Subject: Six-rotor drone for washing buildings

Hello,

We make cleaning equipment and sell it through dealers to firms that wash facades, roofs and solar panels. Their scaffolding costs more than their washing. We want a six-rotor drone that washes with water sent up a hose from the ground. We expect to sell 200 a year.

With its battery it should weigh 38 kg and lift 28.5 kg of hose and water, 66.5 kg in all. Our hose weighs 0.21 kg a metre when full and ends in a G3/8 thread (ISO 228). Each rotor mount must stand an upward pull of 390 N, and the hose's attachment 620 N.

Our ground pump gives 10 L/min at 207 bar, 280 at most, and the jet then pushes back with up to 53 N. When a wall is washed, the nozzle must be at least 250 mm ahead of the blades. The pilot must aim the jet in flight, from a wall ahead to a roof straight below, and see both. If the aiming fails, landing must not wreck the machine. Soft washing at up to 30 bar must work from a garden tap. We also want a second soft-wash supply aboard, which our dealers will plumb.

It travels in a van with 1.25 m between the wheel arches and must be made ready by hand, without tools. It uses our 51.8 V, 28 Ah pack: 9.9 kg, 114 x 184 x 298 mm under its handle, with pockets in one broad face to hold it down. One hand should free it, yet it must stay in if the drone tips over. Everything gets wet, with detergent, in full sun. No single fault in a low-voltage supply may bring it down.

Parts and assembly should cost no more than EUR 9,000. We have a general machine and sheet-metal shop. Local firms cast, mould, extrude, print, weld, coat, lay up composites and assemble electronics for us.

Regards

## Design

**1. What 66.5 kg asks of six rotors**

Each rotor hovers with 66.5 x 9.81 / 6 = 109 N. A 36-inch propeller needs about 0.9 kW for that in theory. I estimate 1.4 kW, or 27 A, and 4 N m in practice, still to be tested. I take a bought outrunner with 4.5 N m rated and 10 N m peak, on two bearings and without a gearbox. That leaves an eighth over my estimate, before trim and heat; the test must show whether a larger motor is needed.

The end and side rotors stand 969 mm apart, which leaves 55 mm between blade tips. A 40-inch propeller (1,016 mm) would overlap its neighbour.

At 4,500 rpm a blade pulls with 0.115 kg x 0.2 m x 471² = 5.1 kN. Each blade therefore turns on a 12 mm stainless sleeve seated 2 mm deep in both the hub and a top plate: 5,100 / (2 x 2 x 12) = 106 MPa.

**2. Getting a three-metre aircraft between two wheel arches**

Removable arms would put six sets of power plugs in the spray, to be joined at every job. Folding arms keep their leads whole. An over-centre latch would have to hold 390 N x 0.618 m = 241 N m at one point, and any wear becomes play at the rotor. I choose a fork and tongue on an 8 mm pin, locked by an M50 x 1.5 sleeve. The sleeve's 45 degree cone draws the faces together all round.

The side arms fold along the body. The front roots are 235 mm long and the rear ones 160, so the folded arms lie 74 mm apart instead of in one line. The end arms swing down. With the blades laid back, the width is 2 x (368 + 424 sin 23° + 10), about 1.09 m.

The arms are carbon tube, 40 x 2 mm. At the collar's end the worst one sees 390 x 0.524 = 204 N m, or 95 MPa.

**3. A frame that holds the arms and keeps its electronics dry**

A moulded carbon shell would be lighter, but its tools and lay-up don't suit 200 a year at this cost. I use two 40 x 40 x 2 box rails and, at each end, two 2.5 mm aluminium plates with the arm roots between them. Carbon plates would save mass too; the cost aim decides for aluminium.

The end arm is the worst for the dowels: 390 N x 0.578 m = 225 N m, which is 5.3 kN over the 42.5 mm between the plates' middles. Two 8 mm hollow dowels share it, with 2.65 kN / (8 x 2) = 166 MPa on the root's wall. The M5 screws run inside them.

Walls bedded in sealant make each end a closed box with drains. A gasketed cover shuts the deck above, and a canopy goes over that.

**4. Water at 280 bar beside pumps made for 30**

The ground hose enters a tee with two check valves, so its pressure can't reach the pump aboard. Hose, valve and fittings are bought for 400 bar.

Soft washing takes at most 10 L/min x 30 bar = 500 W, about 2 N m at 2,800 rpm. A 900 W motor drives a small plunger pump for it. A second, equal set hangs under the nose for the dealers to plumb.

**5. Reaching past the front rotor and aiming from there**

The blades reach 1,422 mm ahead of the centre, so the nozzle needs a long lance. An aiming drive at its far end would hang about 0.57 kg out there. I put the swivel beside the body, at 470 mm, with the drive behind it. The nozzle then stands about 320 mm ahead of the blades.

The tip is bent 28 degrees down, so the jet turns the lance upward with 53 N x 0.55 m = 29 N m. At the lever's shortest arm, 42 mm, that is about 700 N. A self-locking 1,000 N actuator holds it. Of its 100 mm stroke, 72 move the lance through 71 degrees.

The lance lies 223 mm left of centre. Turning the tip 12 degrees outward cuts the yaw from about 10 N m to 45.2 x 0.231 - 5.17 x 1.74 = 1.4 N m.

**6. Landing with the lance stuck down**

With the lance more than about 19 degrees below level, the nozzle is lower than the skids, so the flight controller levels the lance before landing. If the drive fails, the lever's lined collar slips at 40 N m. The stainless tube, 13.5 x 2.9 mm, yields at about 46.

With the lance near vertical, a straight descent would push through the swivel and slip nothing. The lower stop therefore stands at 65 degrees below level, just past the 90 - 28 = 62 at which the jet points straight down. There the nozzle is 0.51 m ahead of the swivel, and 40 / 0.51 = 78 N from the ground fold the lance up. It is also 1.17 m below the swivel, so friction above 0.51 / 1.17 = 0.44 could still jam it in a straight descent. When the actuator's feedback shows a failure, the flight controller therefore backs the aircraft away as it lands, and the friction helps.

**7. Power, leads and the pack**

Hover at full mass takes 6 x 27 = 162 A, and about 180 with a pump running. The plug bears 350 A, and 700 A for 5 s. Two 5 V converters each feed the flight controller, and either is enough. On one fuse and plug a single fault would stop both, so one stands on the front distribution board and the other on the supply board at the rear, each with its own. The front one's lead also stays out of the loom that carries the rear rotors' signals. Each arm's leads lie in loose turns in its tube, with 43 mm of slack for the 33 that folding draws.

The pack stands upright in a guided cage. Two turning latches enter its pockets and stay where a thumb leaves them.

**8. How it is made**

- Plates, brackets, cage: laser-cut, bent where needed. No tooling.
- Rails, roots, box walls: sawn from stock box section, holes jigged.
- Folds and swivel parts: turned and milled, because their fits matter.
- Motor clamps: 1,200 a year, 103 m of profile, which justifies an extrusion die.
- Canopies: 400 a year, moulded in ASA for sunlight. The shallower deck covers are vacuum-formed.
- Bought: motors, controllers, blades, arm tubes, pumps, valve, actuator, camera, hoses.

**9. Assembly and service**

1. Join the rails, cross members and battery cage loosely.
2. Build each end box on its bottom plate, whose dowels place the rails, wall, roots and top plate; then tighten the rails.
3. Add skids, pump rails, pumps and camera.
4. Fit feed line, lance and actuator; set the slip torque with a spring balance; test for leaks.
5. Pin the tongues, draw the leads, fit tubes, pods and propellers.
6. Close the canopies and fit the pack.

A motor housing lifts 60 mm on its leads before it is unplugged. The distribution board comes out through a window in the top plate.

**10. Check against the brief**

- 200 a year: not shown. The folds alone are 200 x 6 x 3 = 3,600 turned and milled parts, so the shop's hours must be worked out. Only the clamps, canopies, deck covers and their gaskets need shaped tooling.
- 38 kg with battery: missed. The parts add up to 43.0 kg, without leads. At least 5 kg must come off frame, folds and pods; a weight list has to show where and at what cost.
- 28.5 kg of load within 66.5 kg: missed. At most 23.5 kg remain, or 112 m of hose. Until then a plate on each aircraft, not in the model yet, must limit its load to 66.5 kg less its own weighed mass. Would the buyer take a shorter hose?
- 390 N at each rotor: worked out for tube, roots and dowels; the whole path is to be tested.
- 620 N at the hose: anchor and hanger are to be tested.
- 280 bar and 53 N: the lance tube sees 55 MPa of hoop stress and the 10 x 1.5 mm pipes 82. The jet's 29 N m governs: it bends the tube with 134 MPa, and about 46 N m make it yield. The swivel's seals are to be tested.
- G3/8 hose thread: met.
- Nozzle 250 mm ahead of the blades: met, about 320 with the lance nearly level, as for a wall.
- Aim: met, from 21 degrees below level to past straight down, there 6 degrees outward. The bent tip never points level.
- View: met, ahead and straight down. A gauge on the nose pump, about 165 mm below the lens, would reach 19 mm past the middle of the picture and hide it. A plug closes that port, as on the mid pump, and ends 37 mm short of the middle.
- Landing after a failure: to be tested, with the lance on its lower stop and the aircraft backing away. At most 40 / 0.51 = 78 N at the nozzle then slip the collar.
- Soft washing at 30 bar: to be tested; the 1.1 mm nozzle then passes only about 4 L/min. Second supply: fitted, unplumbed.
- 1.25 m in the van: met, 1.09 m. No tools: met for blades, pack and hose. For the arms, a hand-tight sleeve must press the faces together with at least 109 x 0.618 / 0.024 = 2.8 kN in hover. Its preload must be worked out, and a shake test must show whether it needs a catch. The hose's G3/8 thread may need a spanner, so a 400 bar quick coupler comes in the box. Its nipple is screwed into the feed tee and its socket onto the hose once; from then on the hose plugs in by hand. Both halves count as load.
- Pack freed by one hand, held when tipped: to be tested. Its fit is open: the cage takes a body of 102 x 180 mm under a lid of 114 x 184. The buyer must confirm that shape, or the cage must grow.
- Spray, detergent and sun: to be tested.
- Supply faults: to be tested, with each 5 V supply and the 12 V one cut, shorted and driven over its voltage in turn. The rear rotors' signals still cross the supply board, which makes the 12 V and one of the 5 V supplies, so the test must watch them too. The two converters share no fuse, plug or lead, and either can give 3 A, where flight controller, receiver and satellite receiver take 1 + 1 + 0.2 = 2.2 A.
- EUR 9,000: not costed. Stock sections, laser-cut plates and bought drives serve it. A priced parts list must settle it.

I accept these weak spots, except one. At full mass, with a pump running, the pack gives 28 Ah x 0.85 / 180 A, about 8 minutes. Folded, the drone is still some 2.3 m long with its lance on. The end arms pass a level floor by only 4 mm and would strike rough ground; that one I don't accept, and taller skids or longer end roots must mend it. The unplumbed pump and motor add 1.5 kg, without their cage. The hose hangs 106 mm ahead of centre, so a full load pitches the nose down with 30 N m; the pack behind gives back 16 and the rotors trim the rest. With the lance at its highest, the actuator passes the front pipe saddle's corner by only 2 mm.

The model that follows doesn't have the lighter frame, folds and pods yet:

- Release waits for the weight and the price.
- It also waits for every test, change, sum and answer named above.

design.py (build123d, millimetres) builds the pieces and their assembly, and ends with product, the parts list, where each made piece names the folder of its shop programs. Its other words: bodies: what moves as one, the first standing still; joins: how the copies of a body hold; joints: a tree, each at 0 in the pose drawn; stops: copies that meet at the end of a range; loops: pins that close a linkage; cables: drawn only; order: each copy with the way it comes from, and how far; show: about six seconds of the product at work; carries: the load of its use; yearly: how many are made in a year; spec: the ratings, loads, sizes and flows of such a product; drives: what moves each axis; tools: tool points with their payload; balances: it walks, flies, swims or balances. Part 1 of 5:

FILE: design.py
"""Folding six-rotor pressure-washing drone, hose-fed, with two plunger pumps and a forward lance."""

import functools
import math

from build123d import *


# ---------------------------------------------------------------- sizes
CLEAR = {2: 2.4, 3: 3.4, 4: 4.5, 5: 5.5, 6: 6.6}  # clearance holes, ISO 273
PITCH = {2: 0.4, 3: 0.5, 4: 0.7, 5: 0.8, 6: 1, 8: 1.25}
LEAD_IN = 0.5  # chamfer at the mouths of seats
CLINCH = {3: (4.2, 6.3, 1.5), 4: (5.4, 7.9, 2)}  # self-clinching nuts: hole, body, height
CLINCH_HOLE, SMALL_CLINCH_HOLE = CLINCH[4][0], CLINCH[3][0]
RIVET_NUT_HOLE, RIVET_NUT_HEAD, RIVET_NUT_LENGTH = 6, 0.5, 9  # M4 blind rivet nuts
HOSE_THREAD = 14  # M14 x 1.5 hose unions
HOSE_END = 42  # a crimped end's rigid length
G14, G38, G_PITCH = 13.16, 16.66, 1.337  # G1/4 and G3/8, ISO 228

# Rotors and arms
ARM_Z = 556
END_ROTOR_X = 965
SIDE_ROTOR = (514, 858)
SIDE_ANGLE = 80
REACH = {"Front": 543, "Rear": 618, "End": 473}  # from the fold to the rotor; the end arms swing down 4 mm clear of the floor
ROOT_LENGTH = {"Front": 235, "Rear": 160, "End": 87}
ROOT_BOLTS = {"Front": (12, 84), "Rear": (12, 84), "End": (12,)}  # from the root's inner end
ROOT_BOLT_Y = 11
ROOT_EAR, ROOT_EAR_SCREW, TAPPING, TAPPING_PILOT = (80, 153), 145, 4.2, 3.4  # the front top plate runs out under the canopy's rim, and is screwed to both long roots
TUBE_D, TUBE_WALL, TUBE_END = 40, 2, -2  # it ends short of the pod's lead hole, so the pod slides on with its leads already in the tube

# Fold
FOLD_THREAD, FOLD_PITCH, FOLD_THREAD_X = 50, 1.5, (-26, -13)  # M50 x 1.5 on the fork
FOLD_R, FOLD_GAP, PIN_OFFSET = 24, 12, 14
ROOT_END, CONE_X = -30, 17  # the sleeve pulls on the tongue's 45 degree cone, and so draws the faces of tongue and fork together
SPIGOT, SPIGOT_LENGTH, SPIGOT_BORE, SPIGOT_SCREWS = 35.8, 56, 27, (20, 35)  # bonded in the root; 250 N m of bending at the proof load
FORK_SLOT, TONGUE = 22, 20
WIRE_HOLE, WIRE_OFFSET = 18, -5
ARM_LEADS = {1: (4.4, 1, -2.3), -1: (4.4, 1, 2.3), 0: (2.8, -2.1, 0)}  # plus, minus and signal: diameter, and y and z in the bundle
BUNG_LENGTH, BUNG_LIP, BUNG_SQUEEZE, BUNG_SPREAD = 12, 1.5, 0.6, 1.5  # a bung in each spigot's bore shuts the box off from its arm
PIN_D, PIN_HOLE, PIN_LENGTH, PIN_SPOT, PIN_LEAD_IN = 8, 7.97, 30, 11, 0.3
BUSH_D, BUSH_BORE, BUSH_LENGTH, BUSH_FLANGE, BUSH_LIP = 10, 8.05, 5, 14, 0.9  # bronze, 16 apart: a folded arm's 12 N m press on them with 16 MPa
BRAKE_BORE, BRAKE_LENGTH = 7.96, 4  # acetal, tight on the pin, with room to flow toward both bushes: once it has settled, 4 N m of friction keep a folded arm folded
COLLAR_D, COLLAR_TO, COLLAR_SEAM, SEAM = 44, 94, 68, (2, 0.4)
SOCKET_D, SOCKET_FROM, TONGUE_BORE, FOLD_WEB = 40.1, 28, 35, 4
RING_GROOVE, RING_ROOT = 2.5, 48  # the thread's relief holds an O-ring 48 x 1.5
RING_X = FOLD_THREAD_X[0] - RING_GROOVE / 2
COLLAR_RIVETS = (77, 87)
SLEEVE_D, SLEEVE_FROM, SLEEVE_TO, SLEEVE_NOSE = 56, -29, 23, (8, 2.2)
SLEEVE_MOUTH, SLEEVE_NUT, SLEEVE_NECK = 50.4, (-25.5, -10), 44.3  # run back, its neck stops on the collar's rivets
FLUTES, FLUTE_D, FLUTE_DEPTH, FLUTE_LENGTH = 16, 8, 1, 38
RIVET_D, RIVET_HOLE, RIVET_HEAD = 4, 4.1, 8
SLEEVE_TRAVEL = COLLAR_RIVETS[0] - RIVET_HEAD / 2 - SLEEVE_TO
FOLD_ANGLE = round(2 * math.degrees(math.atan2(FOLD_GAP, FOLD_R - PIN_OFFSET)) - 0.1, 1)

# Motor pod; its origin is where the rotor's axis meets the arm's
CLAMP_FROM, CLAMP_TO, CLAMP_R, CLAMP_SADDLE = -52, 34, 23, 38
CLAMP_TOP = CLAMP_R
CLAMP_BORE = TUBE_D + 0.04  # H8
LUG_W, SLIT, FOOT_Z, FOOT_W, FOOT_T = 16, 2, -39, 34, 3
PINCH_X, PINCH_Z = (-43, -10, 24), -29
BAND_CUTS, BAND_CUT_W, BAND_CUT_TOP, BAND_SEAM = (-34, 14), 1.5, 6, 1
CLAMP_RIVET_X, LAMP_SCREW_X = -18, 28
POD_WIRE_X, POD_WIRE_D, LINER_BORE = 8, 18, 15
SADDLE_SCREWS = [(x, y) for x in (-12, 27) for y in (-14.5, 14.5)]
POD_FROM, POD_TO, POD_W, POD_BASE, POD_TOP, POD_WALL, POD_ROOF = -93, 46, 54, 3, 49, 2, 4
POD_SCREWS = [(x, y) for x in (POD_FROM + 5, POD_TO - 5) for y in (-22, 22)]
HUMP_FROM, HUMP_TO, HUMP_W, HUMP_TOP, HUMP_SLOTS, HUMP_SLOT = -91, -58, 38, 57, (-11, 0, 11), 6
HUMP_RAMP, HUMP_SLOPE = 5, 30
POD_SCREW_DEPTH, POD_FLOOR = 10, CLAMP_TOP + POD_BASE
MOTOR_SCREWS = [(x, y) for x in (-15, 15) for y in (-15, 15)]
# The motor's leads run from their plug round the pod's free room and up through its roof; 95 mm and more long, they let the housing lift 60 mm
PHASE_D, PHASE_PITCH, PHASE_X, PHASE_Y, PHASE_Z, PHASE_TURN_X = 3.5, 4.5, -5, 15, 32.5, 20
PHASE_ROW = (-PHASE_PITCH, 0, PHASE_PITCH)
PHASE_PLUG, PHASE_SOCKET, PHASE_SLOT, PHASE_SQUEEZE = (16, 8, 14), (14, 6, 6), (9, 17), 0.55  # the plug passes the slot
ESC_FROM, ESC_TO, ESC_W, ESC_H, ESC_SCREWS = -82, -20, 48, 15, [(-76, -15), (-76, 15)]
MOTOR_D, MOTOR_H, CORE_D, CORE_FROM, CORE_H, TEETH, POLES = 104, 47, 96, 11, 20, 36, 42
MOTOR_SHAFT, MOTOR_BEARING, BEARING_W, BEARING_Z = 12, 24, 6, (6, 31)  # bearings 6901
HUB_Z = POD_TOP + MOTOR_H
HUB_BORE = MOTOR_SHAFT + 0.1
HUB_T, HUB_D, HUB_END, HUB_SCREW, BLADE_PIN = 9, 44, 26, 11.3, 33
BLADE_ROOT, BLADE_WASHER, BLADE_PLAY, HUB_PLATE_T = 8, 0.5, 0.1, 4  # the washers are picked for this play
# Hub, two sleeves and plate are bolted into one rigid fork. Its cheeks take a blade's 20 N m of flapping; the sleeve's two seats take its 5 kN of pull, with 105 MPa
BLADE_BOLT, BLADE_SLEEVE, BLADE_SEAT, BLADE_BUSH = 6, 12, 2, 14
FORK_GAP = BLADE_ROOT + 2 * BLADE_WASHER + BLADE_PLAY
BLADE_SLEEVE_LENGTH = FORK_GAP + 2 * BLADE_SEAT
BOLT_POCKET, BOLT_POCKET_DEPTH = (13, 10.2), 5  # keeps the bolt's hexagon head from turning
DRAG_RING, DRAG_CORD, DRAG_GROOVE = 17, 1.5, (2, 1.1)  # an O-ring under the lower washer keeps a blade where it is set
PROP_D = 914
# along the blade from its bolt: place, chord, sweep of the chord's middle, height, thickness, pitch angle
BLADE_ROWS = [(24, 22, 0, 0, 6.4, 0), (42, 30, -1, 0, 6.6, 8), (66, 52, -6, -1, 6.6, 18), (96, 72, -11, -3, 6.6, 23), (130, 77, -12, -3.5, 6.2, 22), (180, 69, -9, -3, 5.4, 18),
              (240, 57, -5, -3.5, 4.4, 14), (300, 47, -4, -5.5, 3.6, 11.5), (360, 38, -4, -8.5, 2.8, 9.5), (402, 30, -5, -11, 2.2, 8.5), (PROP_D / 2 - BLADE_PIN, 20, -7, -12.5, 1.6, 8)]
SCREW_REACH = math.hypot(BLADE_PIN - HUB_SCREW, HUB_SCREW)
BLADE_ANGLE = round(180 - math.degrees(math.atan2(HUB_SCREW, BLADE_PIN - HUB_SCREW) + math.asin((HUB_END / 2 + 3.5) / SCREW_REACH)) - 0.1, 1)
STOW_ANGLE, STOW_SWING = 87, {"Front": 20, "Rear": 15, "End": 0}  # the blades of two folded side arms are turned apart, and pass each other by 23 mm
LAMP_D, LAMP_FROM, LAMP_TO = 46, 20, 48

# Centre frame
BOX, BOX_WALL, BOX_R = 40, 2, 2  # stock box section of rails and arm roots
RAIL_Y, RAIL_END = 150, 345
RAIL_TOP, RAIL_BOTTOM = ARM_Z + BOX / 2, ARM_Z - BOX / 2
CRUSH_D, CRUSH_HOLE, CRUSH_WALL, CRUSH_LENGTH = 8, 8.2, 1.2, 38.5  # sleeves that keep screws from crushing the rails
DOWEL_HOLE, DOWEL_D, DOWEL_FOOT = 8, 7.92, 8.04  # the sleeves of the end boxes' bolts are dowels too: 2.7 kN each at the proof load, 166 MPa on a wall
RAIL_BOLTS = (270, 335)
RAIL_WINDOW_X, RAIL_WINDOW, RAIL_WINDOW_R = 302, (48, 24), 8
PLATE_T, PLATE_FROM = 2.5, 254
BOX_SLEEVE = BOX + 2 * PLATE_T - 0.2
PLATE_PLAN = [(PLATE_FROM, 170), (292, 170), (340, 200), (376, 200), (428, 121), (445, 83), (445, 20), (449, 12)]
PLATE_WINDOW = (272, 346, 140)  # the distribution board lifts out through it
WALL_T, WALL_BOLT_Y = 15, 105
POST, POST_ALONG, POST_INSET = 12, 21, 12  # behind the canopy's cheeks: along them from the nose, and inside their skin
GROMMET_AT, GROMMET_HOLE, DECK_GROMMET_HOLE = (312, 102), 28, 7
DRAIN_D, DRAIN_AT = 5, [(276, 120), (390, 36)]  # in the corners of each floor, 8 mm below its board
# Each end box is shut against spray: bent walls bedded in sealant close it between the plates, and a cover on a gasket closes the deck
DAM_T, DAM_CORNER = 1.5, (418, 69)
COVER_X, COVER, COVER_FLANGE, COVER_T, COVER_R, COVER_DRAFT = 342, (141, 170, 34), (160, 196), 1.4, 12, 3
COVER_SCREWS = [(x, y) for x in (-62, 0, 62) for y in (-93, 93)]
GASKET_T, GASKET_GAP, COVER_STUD_HOLE = 3.5, 2.5, 4.2  # self-clinching standoffs set the gap
GASKET_RIM, GASKET_WINDOW = (COVER_FLANGE, 3), ((COVER[0] + 4, COVER[1] + 4), COVER_R + 2)
CROSS_T, CROSS_H, CROSS_SCREW_Z = 10, 36, 12
CROSS_HALF = RAIL_Y - BOX / 2  # milled to 0.02 a side; the rails' seats are masked for coating, and their dowel holes are jigged from that face
CROSS_POCKET, CROSS_POCKET_H, CROSS_WEB = (10, 86), 26, 3  # on the side toward the battery
ANTENNA_AT, ANTENNA_D, ANTENNA_LENGTH, ANTENNA_STUD = 172, 8, 106, 10
ANTENNA_NUT_HOLE, ANTENNA_NUT_LENGTH = 9, 12  # M6 blind rivet nut

# Canopy
CANOPY_Z, CANOPY_WALL, CANOPY_DRAFT, CANOPY_CUT, CANOPY_EDGE, CANOPY_CORNER = 531, 2, 3, 580, 6, 16
CANOPY_PLAN = [(256, 85), (218, 128), (218, 176), (282, 176), (346, 224), (374, 221), (434, 122), (455, 76)]
# across the roof at x: height of the crown, y and height of the ridge, heights at y = 170 and y = 240
CANOPY_ROOF = [(200, 651, 101, 643, 607, 574), (268, 653, 98, 647, 617, 588), (336, 645, 92, 639, 607, 587), (404, 629, 85, 623, 595, 582), (472, 607, 76, 602, 582, 570)]
CANOPY_BAY, BAY_GAP, SIDE_NOTCH, END_NOTCH = 249, 2, 51, 47
CANOPY_SCREW_X, CANOPY_SCREW_Z, CANOPY_HOLE = 259, 8, 7
PANEL_W, PANEL_TOP, PANEL_DEPTH, PANEL_SLOPE, PANEL_R, RIDGE_BLEND = 128, 600, 3, 25, 6, 4

# Battery and its cage
BATTERY_X, BATTERY_Z, BATTERY = -170, 340, (102, 180, 298)
LID, HANDLE_RISE, HANDLE_SCREWS = (114, 184, 56), 32, [(0, -60), (0, 60)]
CAGE_T, CAGE_W, CAGE_Y, CAGE_FLANGE, CAGE_BAR, CAGE_MID, CAGE_TOP = 2, 107, 91, 21, 13, 452, 528
CAGE_BOLT_Y, CAGE_BOLT_Z, FLOOR_SCREW_X, FLOOR_SCREW_Z, FLOOR_END, FLOOR_LIP = 105, 9, 30, 350, 20, 14
CAGE_GUIDE, GUIDE_TOP, EAR_FROM = 16, 530, 538  # the sides wrap the pack's corners all the way down
KEY_SCREW, KEY_GROOVE = 6, (12, 4)  # a screw's head in the rear cross member lets the pack in one way round only
CROSS_X = [BATTERY_X + side * (CAGE_W + CROSS_T) / 2 for side in (1, -1)]
# Two latches on the front cross member turn into slots in the pack. Each stays open or shut by its wave washer, so one hand frees the pack and then lifts it
LATCH_Y, LATCH_T, LATCH_TAIL, LATCH_NOSE, LATCH_REACH, LATCH_TURN = 99, 3, 22, 31, 14.5, 45
LATCH_PIVOT, LATCH_SPRING, LATCH_PIN, LATCH_PIN_HOLE, LATCH_PIN_R, LATCH_PIN_DEPTH = 5, 0.7, 3, 2.98, 9, 5
LATCH_Z, LATCH_PLAY = ARM_Z + CROSS_H / 2, 0.8
HOLDER_X, HOLDER, HOLDER_EAR, HOLDER_SCREW = -155, (52, 34, 54), 74, (31, 11)
HOLDER_NUTS = [(HOLDER_X + a * HOLDER_SCREW[0], b * HOLDER_SCREW[1]) for a in (-1, 1) for b in (-1, 1)]
CONNECTOR, CONNECTOR_LAP, CONNECTOR_SCREW_Z, CONTACT_D, CONTACT_X, DATA_PINS = (36, 18, 28), 6, 10, 10, 9, (-4.5, -1.5, 1.5, 4.5)
PLUG, SHROUD = (44, 26), 30  # seated so deep, the plug is guided and its lead arches over at three diameters' radius
CONNECTOR_KEY, PLUG_KEY = 4, 8  # cut corners; the wrong way round, the plug stops on the shroud's rim, 12 mm short of the pins
HOLDER_TOP = BOX / 2 + 2
SOCKET_Z = HOLDER_TOP - SHROUD + CONNECTOR_LAP - CONNECTOR[2]
RELIEF, RELIEF_X, RELIEF_Z, RELIEF_NECK = (38, 20, 12), -5, 267, 2.5  # the lead's strain relief, caught in the lid's wall
PLUG_AT, PLUG_H = (-192, -238, 396), 62

# Skids
LEG_D, LEG_WALL, LEG_BEND, LEG_X, KNEE_Z = 25, 1.5, 55, 225, 440
LEG_SPLAY, LEG_RAKE = 13, 23.5
FOOT_D, FOOT_BORE, FOOT_LENGTH, FOOT_X = 44, 24, 100, 273
ARCH_Z, ARCH_FOOT, ARCH_TOP = 117, 192, 116
LEG_BORE, LEG_LEAD_IN = LEG_D + 0.4, 1.5  # room for the stock tube's ovality and the bender's error; the skid's ends are masked for coating
SOCKET_FLANGE, SOCKET_BOSS, SOCKET_H, SOCKET_BOLT_X, SOCKET_CROSS = (54, 10), 33, 52, 20, (22, 40)
BRACE_D, BRACE_WALL, BRACE_Z, BRACE_FLAT, BRACE_BEND, PUMP_RAIL_Y = 18, 2, 213, 120, 45, 98
COPE_D, VENT_D = BRACE_D + 0.1, 3
TEE_GAP, TEE_BOLT, TEE_REACH, TEE_WALL = 14, 32, 42, 3.5

# Pumps; a pump's origin is the middle of its flange, and its head lies toward -z
PUMP_PLATE, PUMP_PLATE_T, PUMP_POST_AT, PUMP_POST_D, PUMP_POST_LENGTH = 100, 6, 43, 8, 96
POST_SEAT, POST_SEAT_D, MOTOR_PILOT = 2, 8.04, 16  # seats and pilot bores, cut in one set-up, keep the two shafts within 0.1 of each other
PUMP_SPIGOT, PUMP_SCREW, PUMP_SHAFT = 32, 20, 10
PUMP_BODY_D, PUMP_BODY, PUMP_HEAD_D, PUMP_LENGTH, PORT_Z = 62, 68, 70, 118, -90
OUTLET_X, OUTLET_Y, INLET_X, INLET_Y, GAUGE_Y, GAUGE_Z = 31, 100, -18, -60, -14, -108
PUMP_MOTOR_D, PUMP_MOTOR_H, PUMP_MOTOR_SHAFT, PUMP_MOTOR_SCREW = 78, 38, 8, 12
COUPLING_Z, COUPLING, COUPLING_SCREWS = 13, (25, 32), (7, 25)
PUMP_EARS, PUMP_EAR, PUMP_EAR_T = (40, (0, 90, 180, 270)), 11, 8
PUMP_TOP = 2 * (PUMP_PLATE_T - POST_SEAT) + PUMP_POST_LENGTH
HANGER_T, HANGER_ARM, HANGER_SCREW_Y, ANCHOR_X = 4, 88, 28, 72
U_BOLT, U_BOLT_LEG = 5, 21
U_BOLT_R = (BRACE_D + U_BOLT) / 2
U_BOLT_LEGS = [p for y in (PUMP_RAIL_Y - U_BOLT_R, PUMP_RAIL_Y + U_BOLT_R) for p in ((-HANGER_ARM, -y), (-HANGER_ARM, y), (HANGER_ARM, -y), (HANGER_ARM, y))]
MID_PUMP, NOSE_PUMP = (-18, 0, BRACE_Z - BRACE_D / 2 - HANGER_T - PUMP_PLATE / 2), (305, 0, 374)
BACK_T, BACK_SCREWS = 2.5, [(x, y) for x in (-HANGER_SCREW_Y, HANGER_SCREW_Y) for y in (PUMP_PLATE_T / 2, PUMP_TOP - PUMP_PLATE_T / 2)]
BACK_HOLE, BACK_HOLE_Y = 8.5, PUMP_TOP - PUMP_PLATE_T - 5.5
NOSE_T, NOSE_W, NOSE_WALL_Y, NOSE_FLANGE_Y, NOSE_BOLT = 2.5, 100, 56, 84, (26, 74)
PUMP_ESC, PUMP_ESC_Z, PUMP_ESC_SCREW = (60, 14, 28), 506, 22
FEED_TEE_AT, FEED_TEE, FEED_TEE_DROP, FEED_TEE_SCREW, FEED_TEE_ENDS, GROUND_PORT = (-64, 64), (36, 24), 20, 8, (-32, 40), 32  # under an arm of the hanger

# Camera
CAMERA_AT, CAMERA, CAMERA_DOWN, CAMERA_LAMP_Y = (392, 0, 474), (36, 96, 26), 20, 35
YOKE_T, YOKE_Y, YOKE_FROM, YOKE_TO, YOKE_BOLT_Y, YOKE_PIVOT = 2, 53, 397, 421, 36, 5.2
SERVO, SERVO_OFFSET, SERVO_SCREW = (12, 24, 23), 5.5, 14.5

# Lance
BEAM_T, BEAM_Y = 5, RAIL_Y + BOX / 2
BEAM_WINDOWS, BEAM_WINDOW_Z = ((-66, 28), (61, 154)), (442, 486)
SWIVEL_X, LANCE_Z, LANCE_DROP = 470, 462, 3.5
LANCE_RANGE = (-10, 61)  # from under the front rotor's disc to just past a jet straight down; the flight controller brings it back to 0 before it lands
STOP_RANGE, STOP_LUG, STOP_HUB = (LANCE_RANGE[0] - 0.5, LANCE_RANGE[1] + 0.5), ((23, 32), 8, 4.5), 20  # a lug on the eye meets the ends of a notch in the stay
LEVER, LEVER_END, LEVER_T, LEVER_PIN = 63, 16, 12, 8
# The lever is a breakaway: its lined collar grips the eye under disc springs, and is set to slip at 40 N m, before the tube yields at 46. If the drive fails with the lance down,
# the aircraft backs away as it lands, and 40 to 80 N at the nozzle fold the lance up. Running the actuator in, against the upper stop, sets the lance right again
CLUTCH_D, CLUTCH_SEAT, LINING, CLUTCH_WALL, CLUTCH_SLIT, CLUTCH_LUG, CLUTCH_SCREW, CLUTCH_SCREW_R, CLUTCH_SPRINGS = 26, 13, 1, 5, 3, 24, 6, 24, 6
LEVER_ANGLE = 136  # the actuator is all the way in when the lance is at its highest
ACTUATOR_BACK, ACTUATOR_Z, ACTUATOR_D, ACTUATOR_ENDS, ACTUATOR_PIN = 282, 484, 32, (-14, 197), 14
ROD_D, ROD_LENGTH, CLEVIS, CLEVIS_THROAT, CLEVIS_BACK = 14, 122, 20, 27, 33
STAY_T, STAY_W, STAY_POST_D, STAY_BOLT = 4, (32, 20), 18, 6  # with the beam it carries both ends of the spindle and of the actuator's post
EYE_R, EYE_W, LANCE_EYE_W, EYE_NECK, EYE_PIN_R, EYE_PIN, SPINDLE_D, SPINDLE_THREAD = 14, 20, 28, 34, 21, 4, 14, 12
EYE_BUSH_D, EYE_BUSH_LENGTH, EYE_BUSH_FLANGE, EYE_BUSH_LIP, SEAL_BORE = 16, 4.5, 24, 1, 14.1  # the lance turns on two bronze bushes, and its seal bore never touches the spindle
SPINDLE_ROOT, SEAL_CORD, SEAL_GROOVE, BACK_UP = 11, 2, (4.4, 8.3), 1.2  # each side of a port an O-ring, squeezed by 23 %, and its back-up ring
SEAL_LEAD_IN, SEAL_SLOPE = 0.7, 30  # every bore that the rings pass opens wider than they are
NIPPLE_WINDOW = (12, 14)  # in the beam, for the corners of the feed pipe's nipple
EYE_RELIEF_D, EYE_RELIEF_ANGLE = 16, 76  # keeps the O-rings off the port's edge on their way in
EYE_PIN_HOLE, EYE_PORT, GALLERY_D, CROSS_HOLE, SPINDLE_HEAD, GALLERY_PLUG, PLUG_DEPTH = 3.97, 14, 5, 4, 6, 8, 10
PIPE_D, PIPE_WALL, FEED_LENGTH = 10, 1.5, 591
LANCE_D, LANCE_WALL, LANCE_LENGTH = 13.5, 2.9, 832  # quarter-inch pipe, heavy series
TIP_LENGTH, TIP_ANGLE, TIP_BEND, TIP_END = 325, 28, 30, 30
TIP_ROLL = 12  # outward, so that the jet's line passes the aircraft's upright axis: under 1.5 N m of yaw from -10 to 30 degrees
NIPPLE_HEX, NIPPLE_TAIL, NIPPLE_SEAT, NIPPLE_BORE, NIPPLE_RELIEF, BRAZE_GAP = 6, 16, 4, 6, 2.5, 0.1
NIPPLES = {G14: (19, 11, 11), G38: (22, 12, 14.5)}  # across flats, length of the stub, its neck; the jet and 280 bar put 120 MPa in the G3/8 neck
BONDED_SEALS = {G14: (18.7, 14, 1.5), G38: (23.8, 17.3, 2)}
UNION_AF, UNION_THREAD, UNION_NECK, UNION_BORE, UNION_LENGTH, UNION_STOP, UNION_CONE = 19, 18, 15.7, 7, 11, 3.5, 12.3  # 24 degree cone, ISO 8434-1 S10; the tip turns in it until its nut is tight
SADDLE, SADDLE_BOLT, SADDLE_X = (30, 12), 9.5, (-100, 330)
FEED_Y = BEAM_Y + BEAM_T + EYE_W / 2
LEVER_Y = FEED_Y + EYE_W / 2 + EYE_BUSH_LIP + CLUTCH_SEAT / 2
LANCE_Y = LEVER_Y + (CLUTCH_SEAT + LANCE_EYE_W) / 2
STAY_Y = LANCE_Y + LANCE_EYE_W / 2 + EYE_BUSH_LIP
ACTUATOR_AT = (SWIVEL_X - ACTUATOR_BACK, LEVER_Y, ACTUATOR_Z)
VALVE_D, VALVE_LENGTH, VALVE_LIFT, VALVE_TUBE, VALVE_BORE, VALVE_SEAT, VALVE_STOP = 28, 66, 5.5, 8, 5, -18, -54
PINTLE, PINTLE_LENGTH = (4.96, 4.4), 5  # at 2.5 mm a second its taper brings the jet on over 0.8 s, five of the lance's swings, so that it doesn't whip

# Boards
BOARD_T, STANDOFF = 2, 8
POWER_BOARD_X, POWER_BOARD, POWER_BOARD_HOLES = 308, (68, 124), (29, 54)
TERMINAL_X, TERMINAL_Y, TERMINAL_H = 11, 50, 13
PRESS_FIT_HOLE, PRESS_FIT_PITCH, PRESS_FIT_ROWS = 1.5, 2.54, 6
ARM_PLUG_X, ARM_PLUGS, POLE_PITCH, SUPPLY_PLUG, PUMP_PLUG = 0, (-24, 0, 24), 12, (-17, -8), (-17, 28)  # all stand upright under the top plate's window
SUPPLY_BOARD, SUPPLY_HOLES, DECK_X, DECK_HOLES = (62, 124), (26, 57), 380, (23, 30)
SUPPLY_SOCKETS = {"valve": -48, "actuator": -38, "battery": -27.5, -1: -19, 0: -12, 1: -5, "loom A": 11, "loom B": 33.5, "pack": 49}  # along its edge over the window; -1, 0 and 1 are the arms'
RADIO_SCREW, RECEIVER_AT = SUPPLY_HOLES[0], (DECK_X, SUPPLY_HOLES[1])
SATELLITE_AT, SATELLITE_POST = (304, -122), 16  # on the side away from the trunk
FLIGHT_CONTROLLER, RECEIVER, SATELLITE = (56, 50, 16), (46, 36, 14), (46, 46, 18)


# ---------------------------------------------------------------- helpers
X, Y, Z = Vector(1, 0, 0), Vector(0, 1, 0), Vector(0, 0, 1)
ON_END = (Align.CENTER, Align.CENTER, Align.MIN)
CUT = Mode.SUBTRACT


def at(origin, z=Z, x=None):
    return Location(Plane(origin=origin, x_dir=x, z_dir=z))


def sin(angle):
    return math.sin(math.radians(angle))


def cos(angle):
    return math.cos(math.radians(angle))


def tan(angle):
    return math.tan(math.radians(angle))


def four(x, y):
    return [(a * x, b * y) for a in (-1, 1) for b in (-1, 1)]


def level(points, z):
    return [(x, y, z) for x, y in points]


def both_sides(half):
    """A closed outline from its half at +y."""
    return [(x, -y) for x, y in half] + half[::-1]


def rod(d, length, points, way=Z, mode=Mode.ADD):
    with Locations(*[at(p, way) for p in points]):
        Cylinder(d / 2, length, align=ON_END, mode=mode)


def hole(d, depth, points, way=-Z):
    rod(d, depth, points, way, CUT)


def lead_in(d, points, way=-Z, size=LEAD_IN, slope=45):
    with Locations(*[at(p, way) for p in points]):
        Cone(d / 2 + size, d / 2 - size, 2 * size / tan(slope), align=ON_END, mode=CUT)


def block(xs, ys, zs, mode=Mode.ADD):
    with Locations((sum(xs) / 2, sum(ys) / 2, sum(zs) / 2)):
        Box(abs(xs[1] - xs[0]), abs(ys[1] - ys[0]), abs(zs[1] - zs[0]), mode=mode)


def outline(points, radius=0, plane=Plane.XY):
    """A face through the corners; a third number at a corner is its own radius."""
    face = Face(Wire.make_polygon([p[:2] for p in points]))
    for p in points:
        if r := p[2] if len(p) > 2 else radius:
            face = face.fillet_2d(r, [face.vertices().sort_by_distance((*p[:2], 0))[0]])
    return plane * (face if face.normal_at().Z > 0 else -face)


def panel(xs, ys, radius=0, plane=Plane.XY):
    return outline([(xs[0], ys[0]), (xs[1], ys[0]), (xs[1], ys[1]), (xs[0], ys[1])], radius, plane)


def keyed(size, cut, radius, play=0, plane=Plane.XY):
    """An oblong with one corner cut, at +x and +y."""
    w, d = size[0] / 2 + play, size[1] / 2 + play
    return outline([(-w, -d), (w, -d), (w, d - cut, 0), (w - cut, d, 0), (-w, d)], radius, plane)


def hexagon(across, plane=Plane.XY):
    return outline([(across / 2 / cos(30) * cos(a), across / 2 / cos(30) * sin(a)) for a in range(0, 360, 60)], 0, plane)


def turn(profile, mode=Mode.ADD, radius=0):
    """Revolves (r, z) corners about Z."""
    revolve(outline(profile, radius, Plane.XZ), Axis.Z, mode=mode)


def turn_x(profile, mode=Mode.ADD):
    """Revolves (x, r) corners about X."""
    revolve(outline(profile), Axis.X, mode=mode)


def tube(corners, bend, d, wall=None):
    """Sweeps a tube along corners that are rounded to the bend's radius."""
    corners, edges, start = [Vector(c) for c in corners], [], Vector(corners[0])
    for a, b, c in zip(corners, corners[1:], corners[2:]):
        u, v = (b - a).normalized(), (c - b).normalized()
        back = bend * tan(u.get_angle(v) / 2)
        edges += [Edge.make_line(start, b - u * back), Edge.make_tangent_arc(b - u * back, u, b + v * back)]
        start = b + v * back
    mouth = Plane(origin=corners[0], z_dir=corners[1] - corners[0])
    ring = Face(Wire.make_circle(d / 2, mouth), [Wire.make_circle(d / 2 - wall, mouth)] if wall else [])
    sweep(ring, Wire([*edges, Edge.make_line(start, corners[-1])]))


def folded(corners, t, plane):
    """The section of a sheet bent square at its corners, which lie on its middle line; the inner radius is t."""
    ways = [(Vector(b) - Vector(a)).normalized() for a, b in zip(corners, corners[1:])]
    lefts, sides = [Z.cross(w) for w in ways], []
    for side in (1, -1):
        inner = [(*tuple(Vector(c) + (m + n) * (side * t / 2))[:2], t if u.cross(v).Z * side > 0 else 2 * t) for c, m, n, u, v in zip(corners[1:], lefts, lefts[1:], ways, ways[1:])]
        sides += [tuple(Vector(corners[0]) + lefts[0] * (side * t / 2))[:2], *inner, tuple(Vector(corners[-1]) + lefts[-1] * (side * t / 2))[:2]][::side]
    return outline(sides, 0, plane)


def box_section(xs, width=BOX, height=BOX):
    """Stock box section along X."""
    plane = Plane.YZ.offset(xs[0])
    extrude(panel((-width / 2, width / 2), (-height / 2, height / 2), BOX_R, plane), xs[1] - xs[0])
    block(xs, (BOX_WALL - width / 2, width / 2 - BOX_WALL), (BOX_WALL - height / 2, height / 2 - BOX_WALL), CUT)


# ---------------------------------------------------------------- where the arms stand
# name: kind, rotor (x, y), heading, roll of the fold about the arm, spin (+1 is anticlockwise from above), angle of the propeller
ARMS = {
    "front": ("End", (END_ROTOR_X, 0), 0, -90, 1, 92),
    "front left": ("Front", SIDE_ROTOR, SIDE_ANGLE, 0, -1, 177),
    "rear left": ("Rear", (-SIDE_ROTOR[0], SIDE_ROTOR[1]), 180 - SIDE_ANGLE, 180, 1, 3),
    "rear": ("End", (-END_ROTOR_X, 0), 180, -90, -1, 97),
    "rear right": ("Rear", (-SIDE_ROTOR[0], -SIDE_ROTOR[1]), 180 + SIDE_ANGLE, 0, 1, 144),
    "front right": ("Front", (SIDE_ROTOR[0], -SIDE_ROTOR[1]), -SIDE_ANGLE, 180, -1, 8),
}
POD = {arm: Location((*a[1], ARM_Z), (0, 0, a[2])) for arm, a in ARMS.items()}
FOLD = {arm: POD[arm] * Location((-REACH[a[0]], 0, 0), (a[3], 0, 0)) for arm, a in ARMS.items()}
ROOT = {arm: POD[arm] * Pos(ROOT_END - REACH[a[0]] - ROOT_LENGTH[a[0]], 0, 0) for arm, a in ARMS.items()}
ENDS = {"front": Location(), "rear": Rot(0, 0, 180)}


def point(where, p):
    return (where * Pos(p)).position


def way_of(where, v):
    return point(where, v) - where.position


def hand_of(arm):
    """Whether an arm stands to the left (1) or the right (-1) of its box's end arm (0)."""
    y = (ENDS[arm.split()[0]].inverse() * ROOT[arm]).position.Y
    return (y > 1) - (y < -1)


def root_bolts(kind):
    return [(x, y) for x in ROOT_BOLTS[kind] for y in (-ROOT_BOLT_Y, ROOT_BOLT_Y)]


BOX_BOLTS = [tuple(point(ROOT[arm], (*p, 0)))[:2] for arm in ("front", "front left", "front right") for p in root_bolts(ARMS[arm][0])]
BOX_BOLTS += [(x, y) for x in RAIL_BOLTS for y in (-RAIL_Y, RAIL_Y)]
END_FORK_SCREWS = [(END_ROTOR_X - REACH["End"] + ROOT_END - x, 0) for x in SPIGOT_SCREWS]
WALL_BOLTS = [(PLATE_FROM + WALL_T / 2, y) for y in (-WALL_BOLT_Y, WALL_BOLT_Y)]
CHEEK = (Vector(CANOPY_PLAN[-2]) - Vector(CANOPY_PLAN[-1])).normalized()
POST_AT = Vector(CANOPY_PLAN[-1]) + CHEEK * POST_ALONG - CHEEK.cross(Z) * POST_INSET
POSTS, POST_TURN = both_sides([(POST_AT.X, POST_AT.Y)]), Y.get_angle(CHEEK)
GROMMETS = [(GROMMET_AT[0], y) for y in (-GROMMET_AT[1], GROMMET_AT[1])]
DRAINS = both_sides(DRAIN_AT)
LONG_ROOTS = [ROOT["front left"], ROOT["front right"]]
ROOT_EAR_SCREWS = [(ROOT_EAR_SCREW, y) for y in (-ROOT_BOLT_Y, ROOT_BOLT_Y)]
BOARD_POSTS = [(POWER_BOARD_X + x, y) for x, y in four(*POWER_BOARD_HOLES)]
DECK_POSTS = [(DECK_X + x, y) for x, y in four(*DECK_HOLES)]
SUPPLY_POSTS = [(DECK_X + x, y) for x, y in four(*SUPPLY_HOLES)]
RECEIVER_POSTS, SATELLITE_POSTS = ([(x + side * RADIO_SCREW, y) for side in (-1, 1)] for x, y in (RECEIVER_AT, SATELLITE_AT))
COVER_STUDS = [(COVER_X + x, y) for x, y in COVER_SCREWS]
NOSE_BOLTS = [(NOSE_PUMP[0] + x, y) for x, y in four(*NOSE_BOLT)]
SOCKET_SCREWS = [a + b for a, b in four(LEG_X, SOCKET_BOLT_X)]
YOKE_BOLTS = [((YOKE_FROM + YOKE_TO) / 2, y) for y in (-YOKE_BOLT_Y, YOKE_BOLT_Y)]


# ---------------------------------------------------------------- centre frame
def sleeved_holes(points, way=-Z):
    """For an M5 screw through a box section: its sleeve passes the near wall and stands on the far one."""
    hole(CLEAR[5], BOX, points, way)
    hole(CRUSH_HOLE, BOX_WALL, points, way)


def side_rail(side):
    """Its outer face is at y = side * BOX / 2."""
    outer, inward = side * BOX / 2, Y * -side
    rivet_nuts = four(CANOPY_SCREW_X, CANOPY_SCREW_Z) + (HOLDER_NUTS if side < 0 else [])
    with BuildPart() as rail:
        box_section((-RAIL_END, RAIL_END))
        sleeved_holes([(x, 0, BOX / 2) for x in SOCKET_SCREWS])
        hole(DOWEL_HOLE, BOX, [(s * x, 0, BOX / 2) for x in RAIL_BOLTS for s in (-1, 1)])
        sleeved_holes([(x, outer, z) for x in CROSS_X for z in (-CROSS_SCREW_Z, CROSS_SCREW_Z)], inward)
        hole(RIVET_NUT_HOLE, BOX_WALL, [(x, outer, z) for x, z in rivet_nuts], inward)
        w, h = RAIL_WINDOW
        for x in (-RAIL_WINDOW_X, RAIL_WINDOW_X):  # cable windows
            extrude(panel((x - w / 2, x + w / 2), (-h / 2, h / 2), RAIL_WINDOW_R, Plane.XZ.offset(outer)), -side * BOX_WALL, mode=CUT)
    return rail.part


def make_left_rail():
    return side_rail(1)


def make_right_rail():
    return side_rail(-1)


def make_crush_sleeve():
    return ring(CRUSH_D, CRUSH_D - 2 * CRUSH_WALL, CRUSH_LENGTH, -CRUSH_LENGTH)


SLEEVE_PROFILE = [(DOWEL_D / 2 - 0.5, BOX_SLEEVE), (DOWEL_D / 2, BOX_SLEEVE - 1), (DOWEL_D / 2, PLATE_T + 0.3), (DOWEL_FOOT / 2, PLATE_T), (DOWEL_FOOT / 2, 0)]


def make_box_sleeve():
    """A hollow dowel; its foot is pressed into the bottom plate."""
    with BuildPart() as sleeve:
        turn([(CLEAR[5] / 2, BOX_SLEEVE), *SLEEVE_PROFILE, (CLEAR[5] / 2, 0)])
    return sleeve.part


def cross_pockets():
    return [panel([side * x for x in CROSS_POCKET], (-CROSS_POCKET_H / 2, CROSS_POCKET_H / 2), 8.5, Plane.XY.offset(CROSS_T)) for side in (-1, 1)]


def make_cross_member():
    """The front one has its latches on the edge at -y, the rear one the key's screw in its middle."""
    half = CROSS_HALF
    edge = lambda reach: [(x, -CROSS_H / 2, CROSS_T / 2) for x in (-reach, reach)]
    with BuildPart() as member:
        extrude(panel((-half, half), (-CROSS_H / 2, CROSS_H / 2)), CROSS_T)
        extrude(cross_pockets(), CROSS_WEB - CROSS_T, mode=CUT)
        hole(CLEAR[4], CROSS_T, level(four(CAGE_BOLT_Y, CAGE_BOLT_Z), CROSS_T))
        hole(KEY_SCREW, CROSS_T, [(0, 0, CROSS_T)])
        hole(4, 10, edge(LATCH_Y), Y)
        hole(LATCH_PIN_HOLE, LATCH_PIN_DEPTH, edge(LATCH_Y - LATCH_PIN_R), Y)
        for side in (-1, 1):
            hole(5, 16, [(side * half, y, CROSS_T / 2) for y in (-CROSS_SCREW_Z, CROSS_SCREW_Z)], X * -side)
    return member.part


def box_plate():
    extrude(outline(both_sides(PLATE_PLAN), 4), PLATE_T)
    hole(DOWEL_HOLE, PLATE_T, level(BOX_BOLTS + WALL_BOLTS, PLATE_T))
    hole(CLEAR[4], PLATE_T, level(END_FORK_SCREWS + POSTS, PLATE_T))


def top_plate(clinch_nuts, grommets=(), ears=()):
    with BuildPart() as plate:
        for root in ears:
            extrude(Pos(0, 0, -ARM_Z) * root * panel(ROOT_EAR, (1 - BOX / 2, BOX / 2 - 1), 4), PLATE_T)
        box_plate()
        for root in ears:
            hole(CLEAR[4], PLATE_T, [point(root, (*p, PLATE_T - ARM_Z)) for p in ROOT_EAR_SCREWS])
        x0, x1, w = PLATE_WINDOW
        extrude(panel((x0, x1), (-w / 2, w / 2), 10), PLATE_T, mode=CUT)
        hole(SMALL_CLINCH_HOLE, PLATE_T, level(clinch_nuts, PLATE_T))
        hole(COVER_STUD_HOLE, PLATE_T, level(COVER_STUDS, PLATE_T))
        if grommets:
            hole(DECK_GROMMET_HOLE, PLATE_T, level(grommets, PLATE_T))
    return plate.part


def make_top_plate():
    return top_plate(DECK_POSTS + RECEIVER_POSTS + SATELLITE_POSTS, [SATELLITE_AT], LONG_ROOTS)


def make_rear_top_plate():
    return top_plate(SUPPLY_POSTS)


def bottom_plate(clinch_nuts=()):
    with BuildPart() as plate:
        box_plate()
        hole(GROMMET_HOLE, PLATE_T, level(GROMMETS, PLATE_T))
        hole(DRAIN_D, PLATE_T, level(DRAINS, PLATE_T))
        hole(SMALL_CLINCH_HOLE, PLATE_T, level(BOARD_POSTS, PLATE_T))
        if clinch_nuts:
            hole(CLINCH_HOLE, PLATE_T, level(clinch_nuts, PLATE_T))
    return plate.part


def make_bottom_plate():
    return bottom_plate(NOSE_BOLTS + YOKE_BOLTS)


def make_rear_bottom_plate():
    return bottom_plate()


def make_box_wall():
    half = RAIL_Y - BOX / 2 - 0.2
    with BuildPart() as wall:
        box_section((-half, half), WALL_T)
        hole(DOWEL_HOLE, BOX, [(x, 0, BOX / 2) for x in (-WALL_BOLT_Y, WALL_BOLT_Y)])
    return wall.part


def root_flank(side, y):
    """The x of the front left root's front (1) or rear (-1) face at this y."""
    start = ROOT["front left"].position
    return start.X + (y - start.Y) / tan(SIDE_ANGLE) + side * BOX / 2 / sin(SIDE_ANGLE)


def dam(corners):
    with BuildPart() as wall:
        extrude(folded(corners, DAM_T, Plane.XY), BOX / 2, both=True)
    return wall.part


def make_rail_cap():
    """Covers a rail's end, and closes the gap between it and the side root."""
    x, y = RAIL_END + DAM_T / 2, RAIL_Y - BOX / 2 - 2 * DAM_T
    return dam([(x, RAIL_Y + BOX / 2), (x, y), (root_flank(-1, y - DAM_T / 2), y)])


def make_corner_wall():
    """Closes the gap between the end root and a side root."""
    x, y = DAM_CORNER
    return dam([(x, BOX / 2), (x, y), (root_flank(1, y + DAM_T / 2), y)])


def cover_plan(size, radius, z=0):
    return panel((-size[0] / 2, size[0] / 2), (-size[1] / 2, size[1] / 2), radius, Plane.XY.offset(z))


def cover_form(skin, margin=0, floor=0):
    """The cover's inside and the face under its flange, both grown by a skin."""
    w, d, h = COVER
    with BuildPart() as form:
        extrude(cover_plan((w + 2 * skin, d + 2 * skin), COVER_R + skin), h + skin, taper=COVER_DRAFT)
        fillet(form.edges().group_by(Axis.Z)[-1], 4 + skin)
        extrude(cover_plan([v + 2 * margin for v in COVER_FLANGE], 0, skin), -skin - floor)
        fillet(form.faces().filter_by(Plane.XY).sort_by()[1].inner_wires()[0].edges(), 3 - skin)
    return form.part


def make_deck_cover():
    inside = cover_form(0, 1, 1)
    outside = cover_form(COVER_T)
    with BuildPart() as cover:
        add(outside)
        add(inside, mode=CUT)
        hole(CLEAR[3], COVER_T, level(COVER_SCREWS, COVER_T))
    return cover.part


def make_cover_gasket():
    with BuildPart() as gasket:
        extrude(cover_plan(*GASKET_RIM), GASKET_T)
        extrude(cover_plan(*GASKET_WINDOW), GASKET_T, mode=CUT)
        hole(COVER_STUD_HOLE, GASKET_T, level(COVER_SCREWS, GASKET_T))
    return gasket.part


def make_box_post():
    with BuildPart() as post:
        Box(POST, POST, BOX)
        for side in (-1, 1):
            hole(4, 11.5, [(0, 0, side * BOX / 2)], Z * -side)
        hole(4, POST, [(POST / 2, 0, 0)], -X)
    return post.part


def arm_root(kind):
    length = ROOT_LENGTH[kind]
    with BuildPart() as root:
        box_section((0, length))
        hole(DOWEL_HOLE, BOX, level(root_bolts(kind), BOX / 2))
        across = Z if kind == "End" else Y
        hole(CLEAR[4], BOX, [X * (length - x) + across * (BOX / 2) for x in SPIGOT_SCREWS], -across)
        if kind == "Front":
            hole(ANTENNA_NUT_HOLE, BOX_WALL, [(ANTENNA_AT, 0, -BOX / 2)], Z)
            hole(TAPPING_PILOT, BOX_WALL, level(ROOT_EAR_SCREWS, BOX / 2))
    return root.part


def make_front_root():
    return arm_root("Front")


def make_rear_root():
    return arm_root("Rear")


def make_end_root():
    return arm_root("End")


# ---------------------------------------------------------------- canopy
def roof_section(x, crown, ridge_y, ridge, flank, eave, drop):
    """An arched crown between two crisp ridges, and a flat flank from each ridge down to the eave."""
    p = lambda y, z: Vector(x, y, z - drop)
    near, far = ridge_y - RIDGE_BLEND, ridge_y + RIDGE_BLEND
    on_flank = lambda y: p(y, ridge - (ridge - flank) * (y - ridge_y) / (170 - ridge_y))
    shoulder = crown - (crown - ridge) * (near / ridge_y) ** 2
    arch = Edge.make_three_point_arc(p(-near, shoulder), p(0, crown), p(near, shoulder))
    slope = Edge.make_spline([on_flank(far), on_flank((far + 170) / 2), p(170, flank), p(240, eave)], parameters=[0, 1, 2, 4])
    blend = Edge.make_spline([arch @ 1, slope @ 0], tangents=[arch % 1, slope % 0])
    corner = Vector(x, 240, CANOPY_Z - 40)
    side = [blend, slope, Edge.make_line(slope @ 1, corner)]
    return Face(Wire([arch, *side, Edge.make_line(corner, corner - Y * 480), *[edge.mirror(Plane.XZ) for edge in side]]))


def canopy_plan(z, inset):
    """The canopy's outline at a height, so far inside its skin."""
    inset += (z - CANOPY_Z) * tan(CANOPY_DRAFT)
    corners, rounded = [Vector(p) for p in both_sides(CANOPY_PLAN)], []
    for a, b, c in zip(corners[-1:] + corners, corners, corners[1:] + corners[:1]):
        m, n = Z.cross((b - a).normalized()), Z.cross((c - b).normalized())
        p = b + (m + n) * (inset / (1 + m.dot(n)))
        rounded.append((p.X, p.Y, CANOPY_CORNER - math.copysign(1, m.cross(n).Z) * inset))
    return outline(rounded, 0, Plane.XY.offset(z))


@functools.cache
def canopy_body(inset, bottom):
    with BuildPart() as body:
        loft([canopy_plan(z, inset) for z in (bottom, CANOPY_ROOF[1][1] + 10)], ruled=True)
        loft([roof_section(*row, inset * 1.05) for row in CANOPY_ROOF], mode=Mode.INTERSECT)
        walls = body.faces().filter_by(lambda face: face.bounding_box().min.Z < bottom + 1)
        fillet([edge for wall in walls for edge in wall.edges() if edge.bounding_box().min.Z > bottom + 1], CANOPY_EDGE - inset)
    return body.part

def canopy_notches():
    """What is left out of the rim for the rails and the three arms."""
    rails, wing = RAIL_Y + BOX / 2 + 1.5, CANOPY_PLAN[3][1] + 20
    bay = both_sides([(CANOPY_ROOF[0][0], wing), (CANOPY_BAY, wing), (CANOPY_BAY, rails - 3), (CANOPY_PLAN[3][0] - 4, rails - 12)])
    arms = [[tuple(point(ROOT[arm], (x, y * width / 2, 0)))[:2] for x, y in ((20, -1), (220, -1), (220, 1), (20, 1))]
            for arm, width in (("front", END_NOTCH), ("front left", SIDE_NOTCH), ("front right", SIDE_NOTCH))]
    notches = [(bay, RAIL_TOP + PLATE_T + BAY_GAP), *[(corners, CANOPY_CUT) for corners in arms]]
    return [Solid.extrude_taper(outline(corners, 0, Plane.XY.offset(CANOPY_Z - 1)), Z * (top - CANOPY_Z + 1), 1) for corners, top in notches]


def canopy_screws():
    """Where each screw's axis meets what it goes into, the way out, and how far out the canopy's skin lies."""
    lean = lambda z: (z - CANOPY_Z) * tan(CANOPY_DRAFT)
    face = RAIL_Y + BOX / 2
    sides = [(Vector(CANOPY_SCREW_X, s * face, z), Y * s, CANOPY_PLAN[3][1] - lean(z) - face) for s in (-1, 1) for z in (ARM_Z - CANOPY_SCREW_Z, ARM_Z + CANOPY_SCREW_Z)]
    ways = [Vector(cos(POST_TURN), s * sin(POST_TURN)) for s in (-1, 1)]
    return sides + [(Vector(*post, ARM_Z) + out * POST / 2, out, POST_INSET - POST / 2 - lean(ARM_Z)) for post, out in zip(POSTS, ways)]


NOSE_FACE = Plane(origin=(CANOPY_PLAN[-1][0], 0, CANOPY_Z), x_dir=Y, z_dir=(cos(CANOPY_DRAFT), 0, sin(CANOPY_DRAFT)))


def nose_panel(skin=0, top=PANEL_TOP):
    """The recess round the end arm, with sloping sides; grown by a wall's thickness, it is the bulge behind it."""
    grown = lambda depth: skin / cos(PANEL_SLOPE) - depth * tan(PANEL_SLOPE)
    rim = lambda depth: panel((-PANEL_W / 2 - grown(depth), PANEL_W / 2 + grown(depth)), (-20, top - CANOPY_Z + grown(depth)), PANEL_R + grown(depth), NOSE_FACE.offset(-depth))
    return Solid.make_loft([rim(depth).outer_wire() for depth in (-1, PANEL_DEPTH + skin)], ruled=True)


def canopy_hollow():
    """The bulge runs on up to the roof, so that the core draws."""
    return canopy_body(CANOPY_WALL, CANOPY_Z - 6) - nose_panel(CANOPY_WALL, CANOPY_ROOF[3][1])


def make_canopy():
    with BuildPart() as canopy:
        add(canopy_body(0, CANOPY_Z))
        add(canopy_hollow(), mode=CUT)
        add(canopy_notches(), mode=CUT)
        add(nose_panel(), mode=CUT)
        for start, out, _ in canopy_screws():
            hole(CANOPY_HOLE, 10, [start], out)
    return canopy.part


# ---------------------------------------------------------------- battery cage
def make_cage_side():
    """Its inner face is y = 0; its guides point inward, the ears above them outward."""
    x, y, flat = (CAGE_W - CAGE_T) / 2, CAGE_T / 2, CAGE_W / 2 - 3 * CAGE_T
    with BuildPart() as side:
        for reach, low, high in ((-CAGE_GUIDE, BATTERY_Z + CAGE_T, GUIDE_TOP), (CAGE_FLANGE, EAR_FROM, LATCH_Z - 1)):
            extrude(folded([(-x, reach), (-x, y), (x, y), (x, reach)], CAGE_T, Plane.XY.offset(low)), high - low)
        block((-flat, flat), (0, CAGE_T), (GUIDE_TOP, EAR_FROM))
        w = CAGE_W / 2 - CAGE_BAR
        for zs in ((BATTERY_Z + FLOOR_END + 2, CAGE_MID - 5), (CAGE_MID + 5, CAGE_TOP)):
            extrude(panel((-w, w), zs, 4, Plane.XZ), -CAGE_T, mode=CUT)
        hole(CLEAR[4], CAGE_W, [(CAGE_W / 2, CAGE_BOLT_Y - CAGE_Y, ARM_Z + z) for z in (-CAGE_BOLT_Z, CAGE_BOLT_Z)], -X)
        hole(CLINCH_HOLE, CAGE_T, [(x, 0, FLOOR_SCREW_Z) for x in (-FLOOR_SCREW_X, FLOOR_SCREW_X)], Y)
    return side.part


def make_cage_floor():
    """A tray; the battery stands on z = 0, and the lips lie 1 mm outside the guides."""
    end, lip, t = CAGE_Y + 1.5 * CAGE_T, (CAGE_W - CAGE_T) / 2 + 1, CAGE_T
    w, length = CAGE_W / 2 - 5 * t, CAGE_Y - CAGE_GUIDE - t
    with BuildPart() as floor:
        extrude(folded([(-end, FLOOR_END), (-end, -t / 2), (end, -t / 2), (end, FLOOR_END)], t, Plane.YZ), w, both=True)
        extrude(folded([(-lip, FLOOR_LIP), (-lip, -t / 2), (lip, -t / 2), (lip, FLOOR_LIP)], t, Plane.XZ), length, both=True)
        for ys in ((-72, -8), (8, 72)):  # drains
            extrude(panel((-30, 30), ys, 8), -t, mode=CUT)
        hole(CLEAR[4], 2 * end + t, [(x, end + t / 2, FLOOR_SCREW_Z - BATTERY_Z) for x in (-FLOOR_SCREW_X, FLOOR_SCREW_X)], -Y)
    return floor.part


def make_battery_latch():
    """It turns about z; shut, its nose lies along +x and reaches toward +y, into the pack. A thumb on its tail opens it."""
    half = CROSS_T / 2
    with BuildPart() as latch:
        with BuildSketch():
            add(outline([(-LATCH_TAIL, -half), (LATCH_NOSE, -half), (LATCH_NOSE, LATCH_REACH), (8, LATCH_REACH), (0, half), (-LATCH_TAIL, half)], 4))
            SlotArc(Edge.make_circle(LATCH_PIN_R, start_angle=0, end_angle=LATCH_TURN), LATCH_PIN + 0.2, mode=CUT)  # for the stop pin
            Circle(LATCH_PIVOT / 2 + 0.05, mode=CUT)
        extrude(amount=LATCH_T / 2, both=True)
    return latch.part


def make_socket_holder():
    """Sits on the rail's face y = 0, with the rail's middle at z = 0."""
    (w, d, h), top = HOLDER, HOLDER_TOP
    rim = lambda depth=0: Plane(origin=(0, -d / 2, top - depth))
    with BuildPart() as holder:
        extrude(panel((-HOLDER_EAR / 2, HOLDER_EAR / 2), (-BOX / 2 + 2, BOX / 2 - 2), 4, Plane.XZ), 4)
        extrude(outline([(-w / 2, top), (-w / 2, top - 38), (-w / 2 + 5, top - h), (w / 2 - 5, top - h), (w / 2, top - 38), (w / 2, top)], 4, Plane.XZ), d)
        extrude(keyed(PLUG, PLUG_KEY, 5, 0.3, rim()), -SHROUD, mode=CUT)
        loft([keyed(PLUG, PLUG_KEY, 5, 1.3 - depth, rim(depth)) for depth in (0, 1)], ruled=True, mode=CUT)
        extrude(keyed(CONNECTOR, CONNECTOR_KEY, 3, 0.3, rim()), SOCKET_Z - top, mode=CUT)
        extrude(panel((-13.3, 13.3), (-8.8, 8.8), 5, rim()), -h, mode=CUT)
        hole(4, w, [(-w / 2, -d / 2, top - SHROUD + 1)], X)  # drains
        hole(CLEAR[4], 4, [(x, 0, z) for x, z in four(*HOLDER_SCREW)], -Y)
        hole(CLEAR[3], d / 2, [(0, -d, SOCKET_Z + CONNECTOR_SCREW_Z)], Y)
    return holder.part


# ---------------------------------------------------------------- skids
def on_leg(z):
    """The middle of the front left leg at a height under its knee."""
    return Vector(LEG_X + (KNEE_Z - z) * tan(LEG_RAKE), RAIL_Y + (KNEE_Z - z) * tan(LEG_SPLAY), z)


def mirrored(half):
    return half + [Vector(-p.X, p.Y, p.Z) for p in half[::-1]]


SOLE, ARCH = on_leg(FOOT_D / 2), on_leg(ARCH_Z)
SKID_PATH = mirrored([Vector(LEG_X, RAIL_Y, RAIL_BOTTOM - 1), on_leg(KNEE_Z), SOLE, Vector(ARCH_FOOT, SOLE.Y, SOLE.Z), Vector(ARCH_TOP, ARCH.Y, ARCH.Z)])
LEG_WAY = (SOLE - on_leg(KNEE_Z)).normalized()
BRACE_WAY = Vector(0, cos(LEG_SPLAY), sin(LEG_SPLAY))  # square to the leg
TEE_AT = on_leg((BRACE_Z + (RAIL_Y + KNEE_Z * tan(LEG_SPLAY) - BRACE_FLAT) * tan(LEG_SPLAY)) / (1 + tan(LEG_SPLAY) ** 2))
TEE_WAY = BRACE_WAY.cross(LEG_WAY) * -1
BRACE_X = TEE_AT.X


def make_skid():
    with BuildPart() as skid:
        tube(SKID_PATH, LEG_BEND, LEG_D, LEG_WALL)
        hole(CLEAR[5], BOX, [(x, RAIL_Y + BOX / 2, RAIL_BOTTOM - z) for x in (-LEG_X, LEG_X) for z in SOCKET_CROSS], -Y)
        for p, way in zip(mirrored([TEE_AT]), mirrored([TEE_WAY])):
            hole(CLEAR[4], 2 * LEG_D, [p - way * LEG_D], way)
    return skid.part


def make_foot():
    with BuildPart() as foot:
        Cylinder(FOOT_D / 2, FOOT_LENGTH)
        Cylinder(FOOT_BORE / 2, FOOT_LENGTH, mode=CUT)
    return foot.part


def socket_plans():
    """Of the flange and of the boss."""
    return [panel((-length / 2, length / 2), (-BOX / 2, BOX / 2), r) for length, r in ((SOCKET_FLANGE[0], 6), (SOCKET_BOSS, 10))]


def make_leg_socket():
    flange, boss = socket_plans()
    with BuildPart() as socket:
        extrude(flange, -SOCKET_FLANGE[1])
        extrude(boss, -SOCKET_H)
        hole(LEG_BORE, SOCKET_H, [(0, 0, 0)])
        lead_in(LEG_BORE, [(0, 0, -SOCKET_H)], Z, LEG_LEAD_IN)
        hole(5, SOCKET_FLANGE[1], [(x, 0, 0) for x in (-SOCKET_BOLT_X, SOCKET_BOLT_X)])
        hole(CLEAR[5], BOX / 2, [(0, BOX / 2, -z) for z in SOCKET_CROSS], -Y)
        hole(5, BOX / 2, [(0, 0, -z) for z in SOCKET_CROSS], -Y)
    return socket.part


BRACE_END = TEE_AT - BRACE_WAY * TEE_GAP
BRACE_PATH = [Vector(0, s * y, z) for s, y, z in ((-1, BRACE_END.Y, BRACE_END.Z), (-1, BRACE_FLAT, BRACE_Z), (1, BRACE_FLAT, BRACE_Z), (1, BRACE_END.Y, BRACE_END.Z))]


def make_cross_tube():
    bolt = TEE_AT - BRACE_WAY * TEE_BOLT
    with BuildPart() as brace:
        tube(BRACE_PATH, BRACE_BEND, BRACE_D, BRACE_WALL)
        for side in (-1, 1):
            way = Vector(TEE_WAY.X, side * TEE_WAY.Y, TEE_WAY.Z)
            hole(CLEAR[4], 2 * BRACE_D, [Vector(0, side * bolt.Y, bolt.Z) - way * BRACE_D], way)
    return brace.part
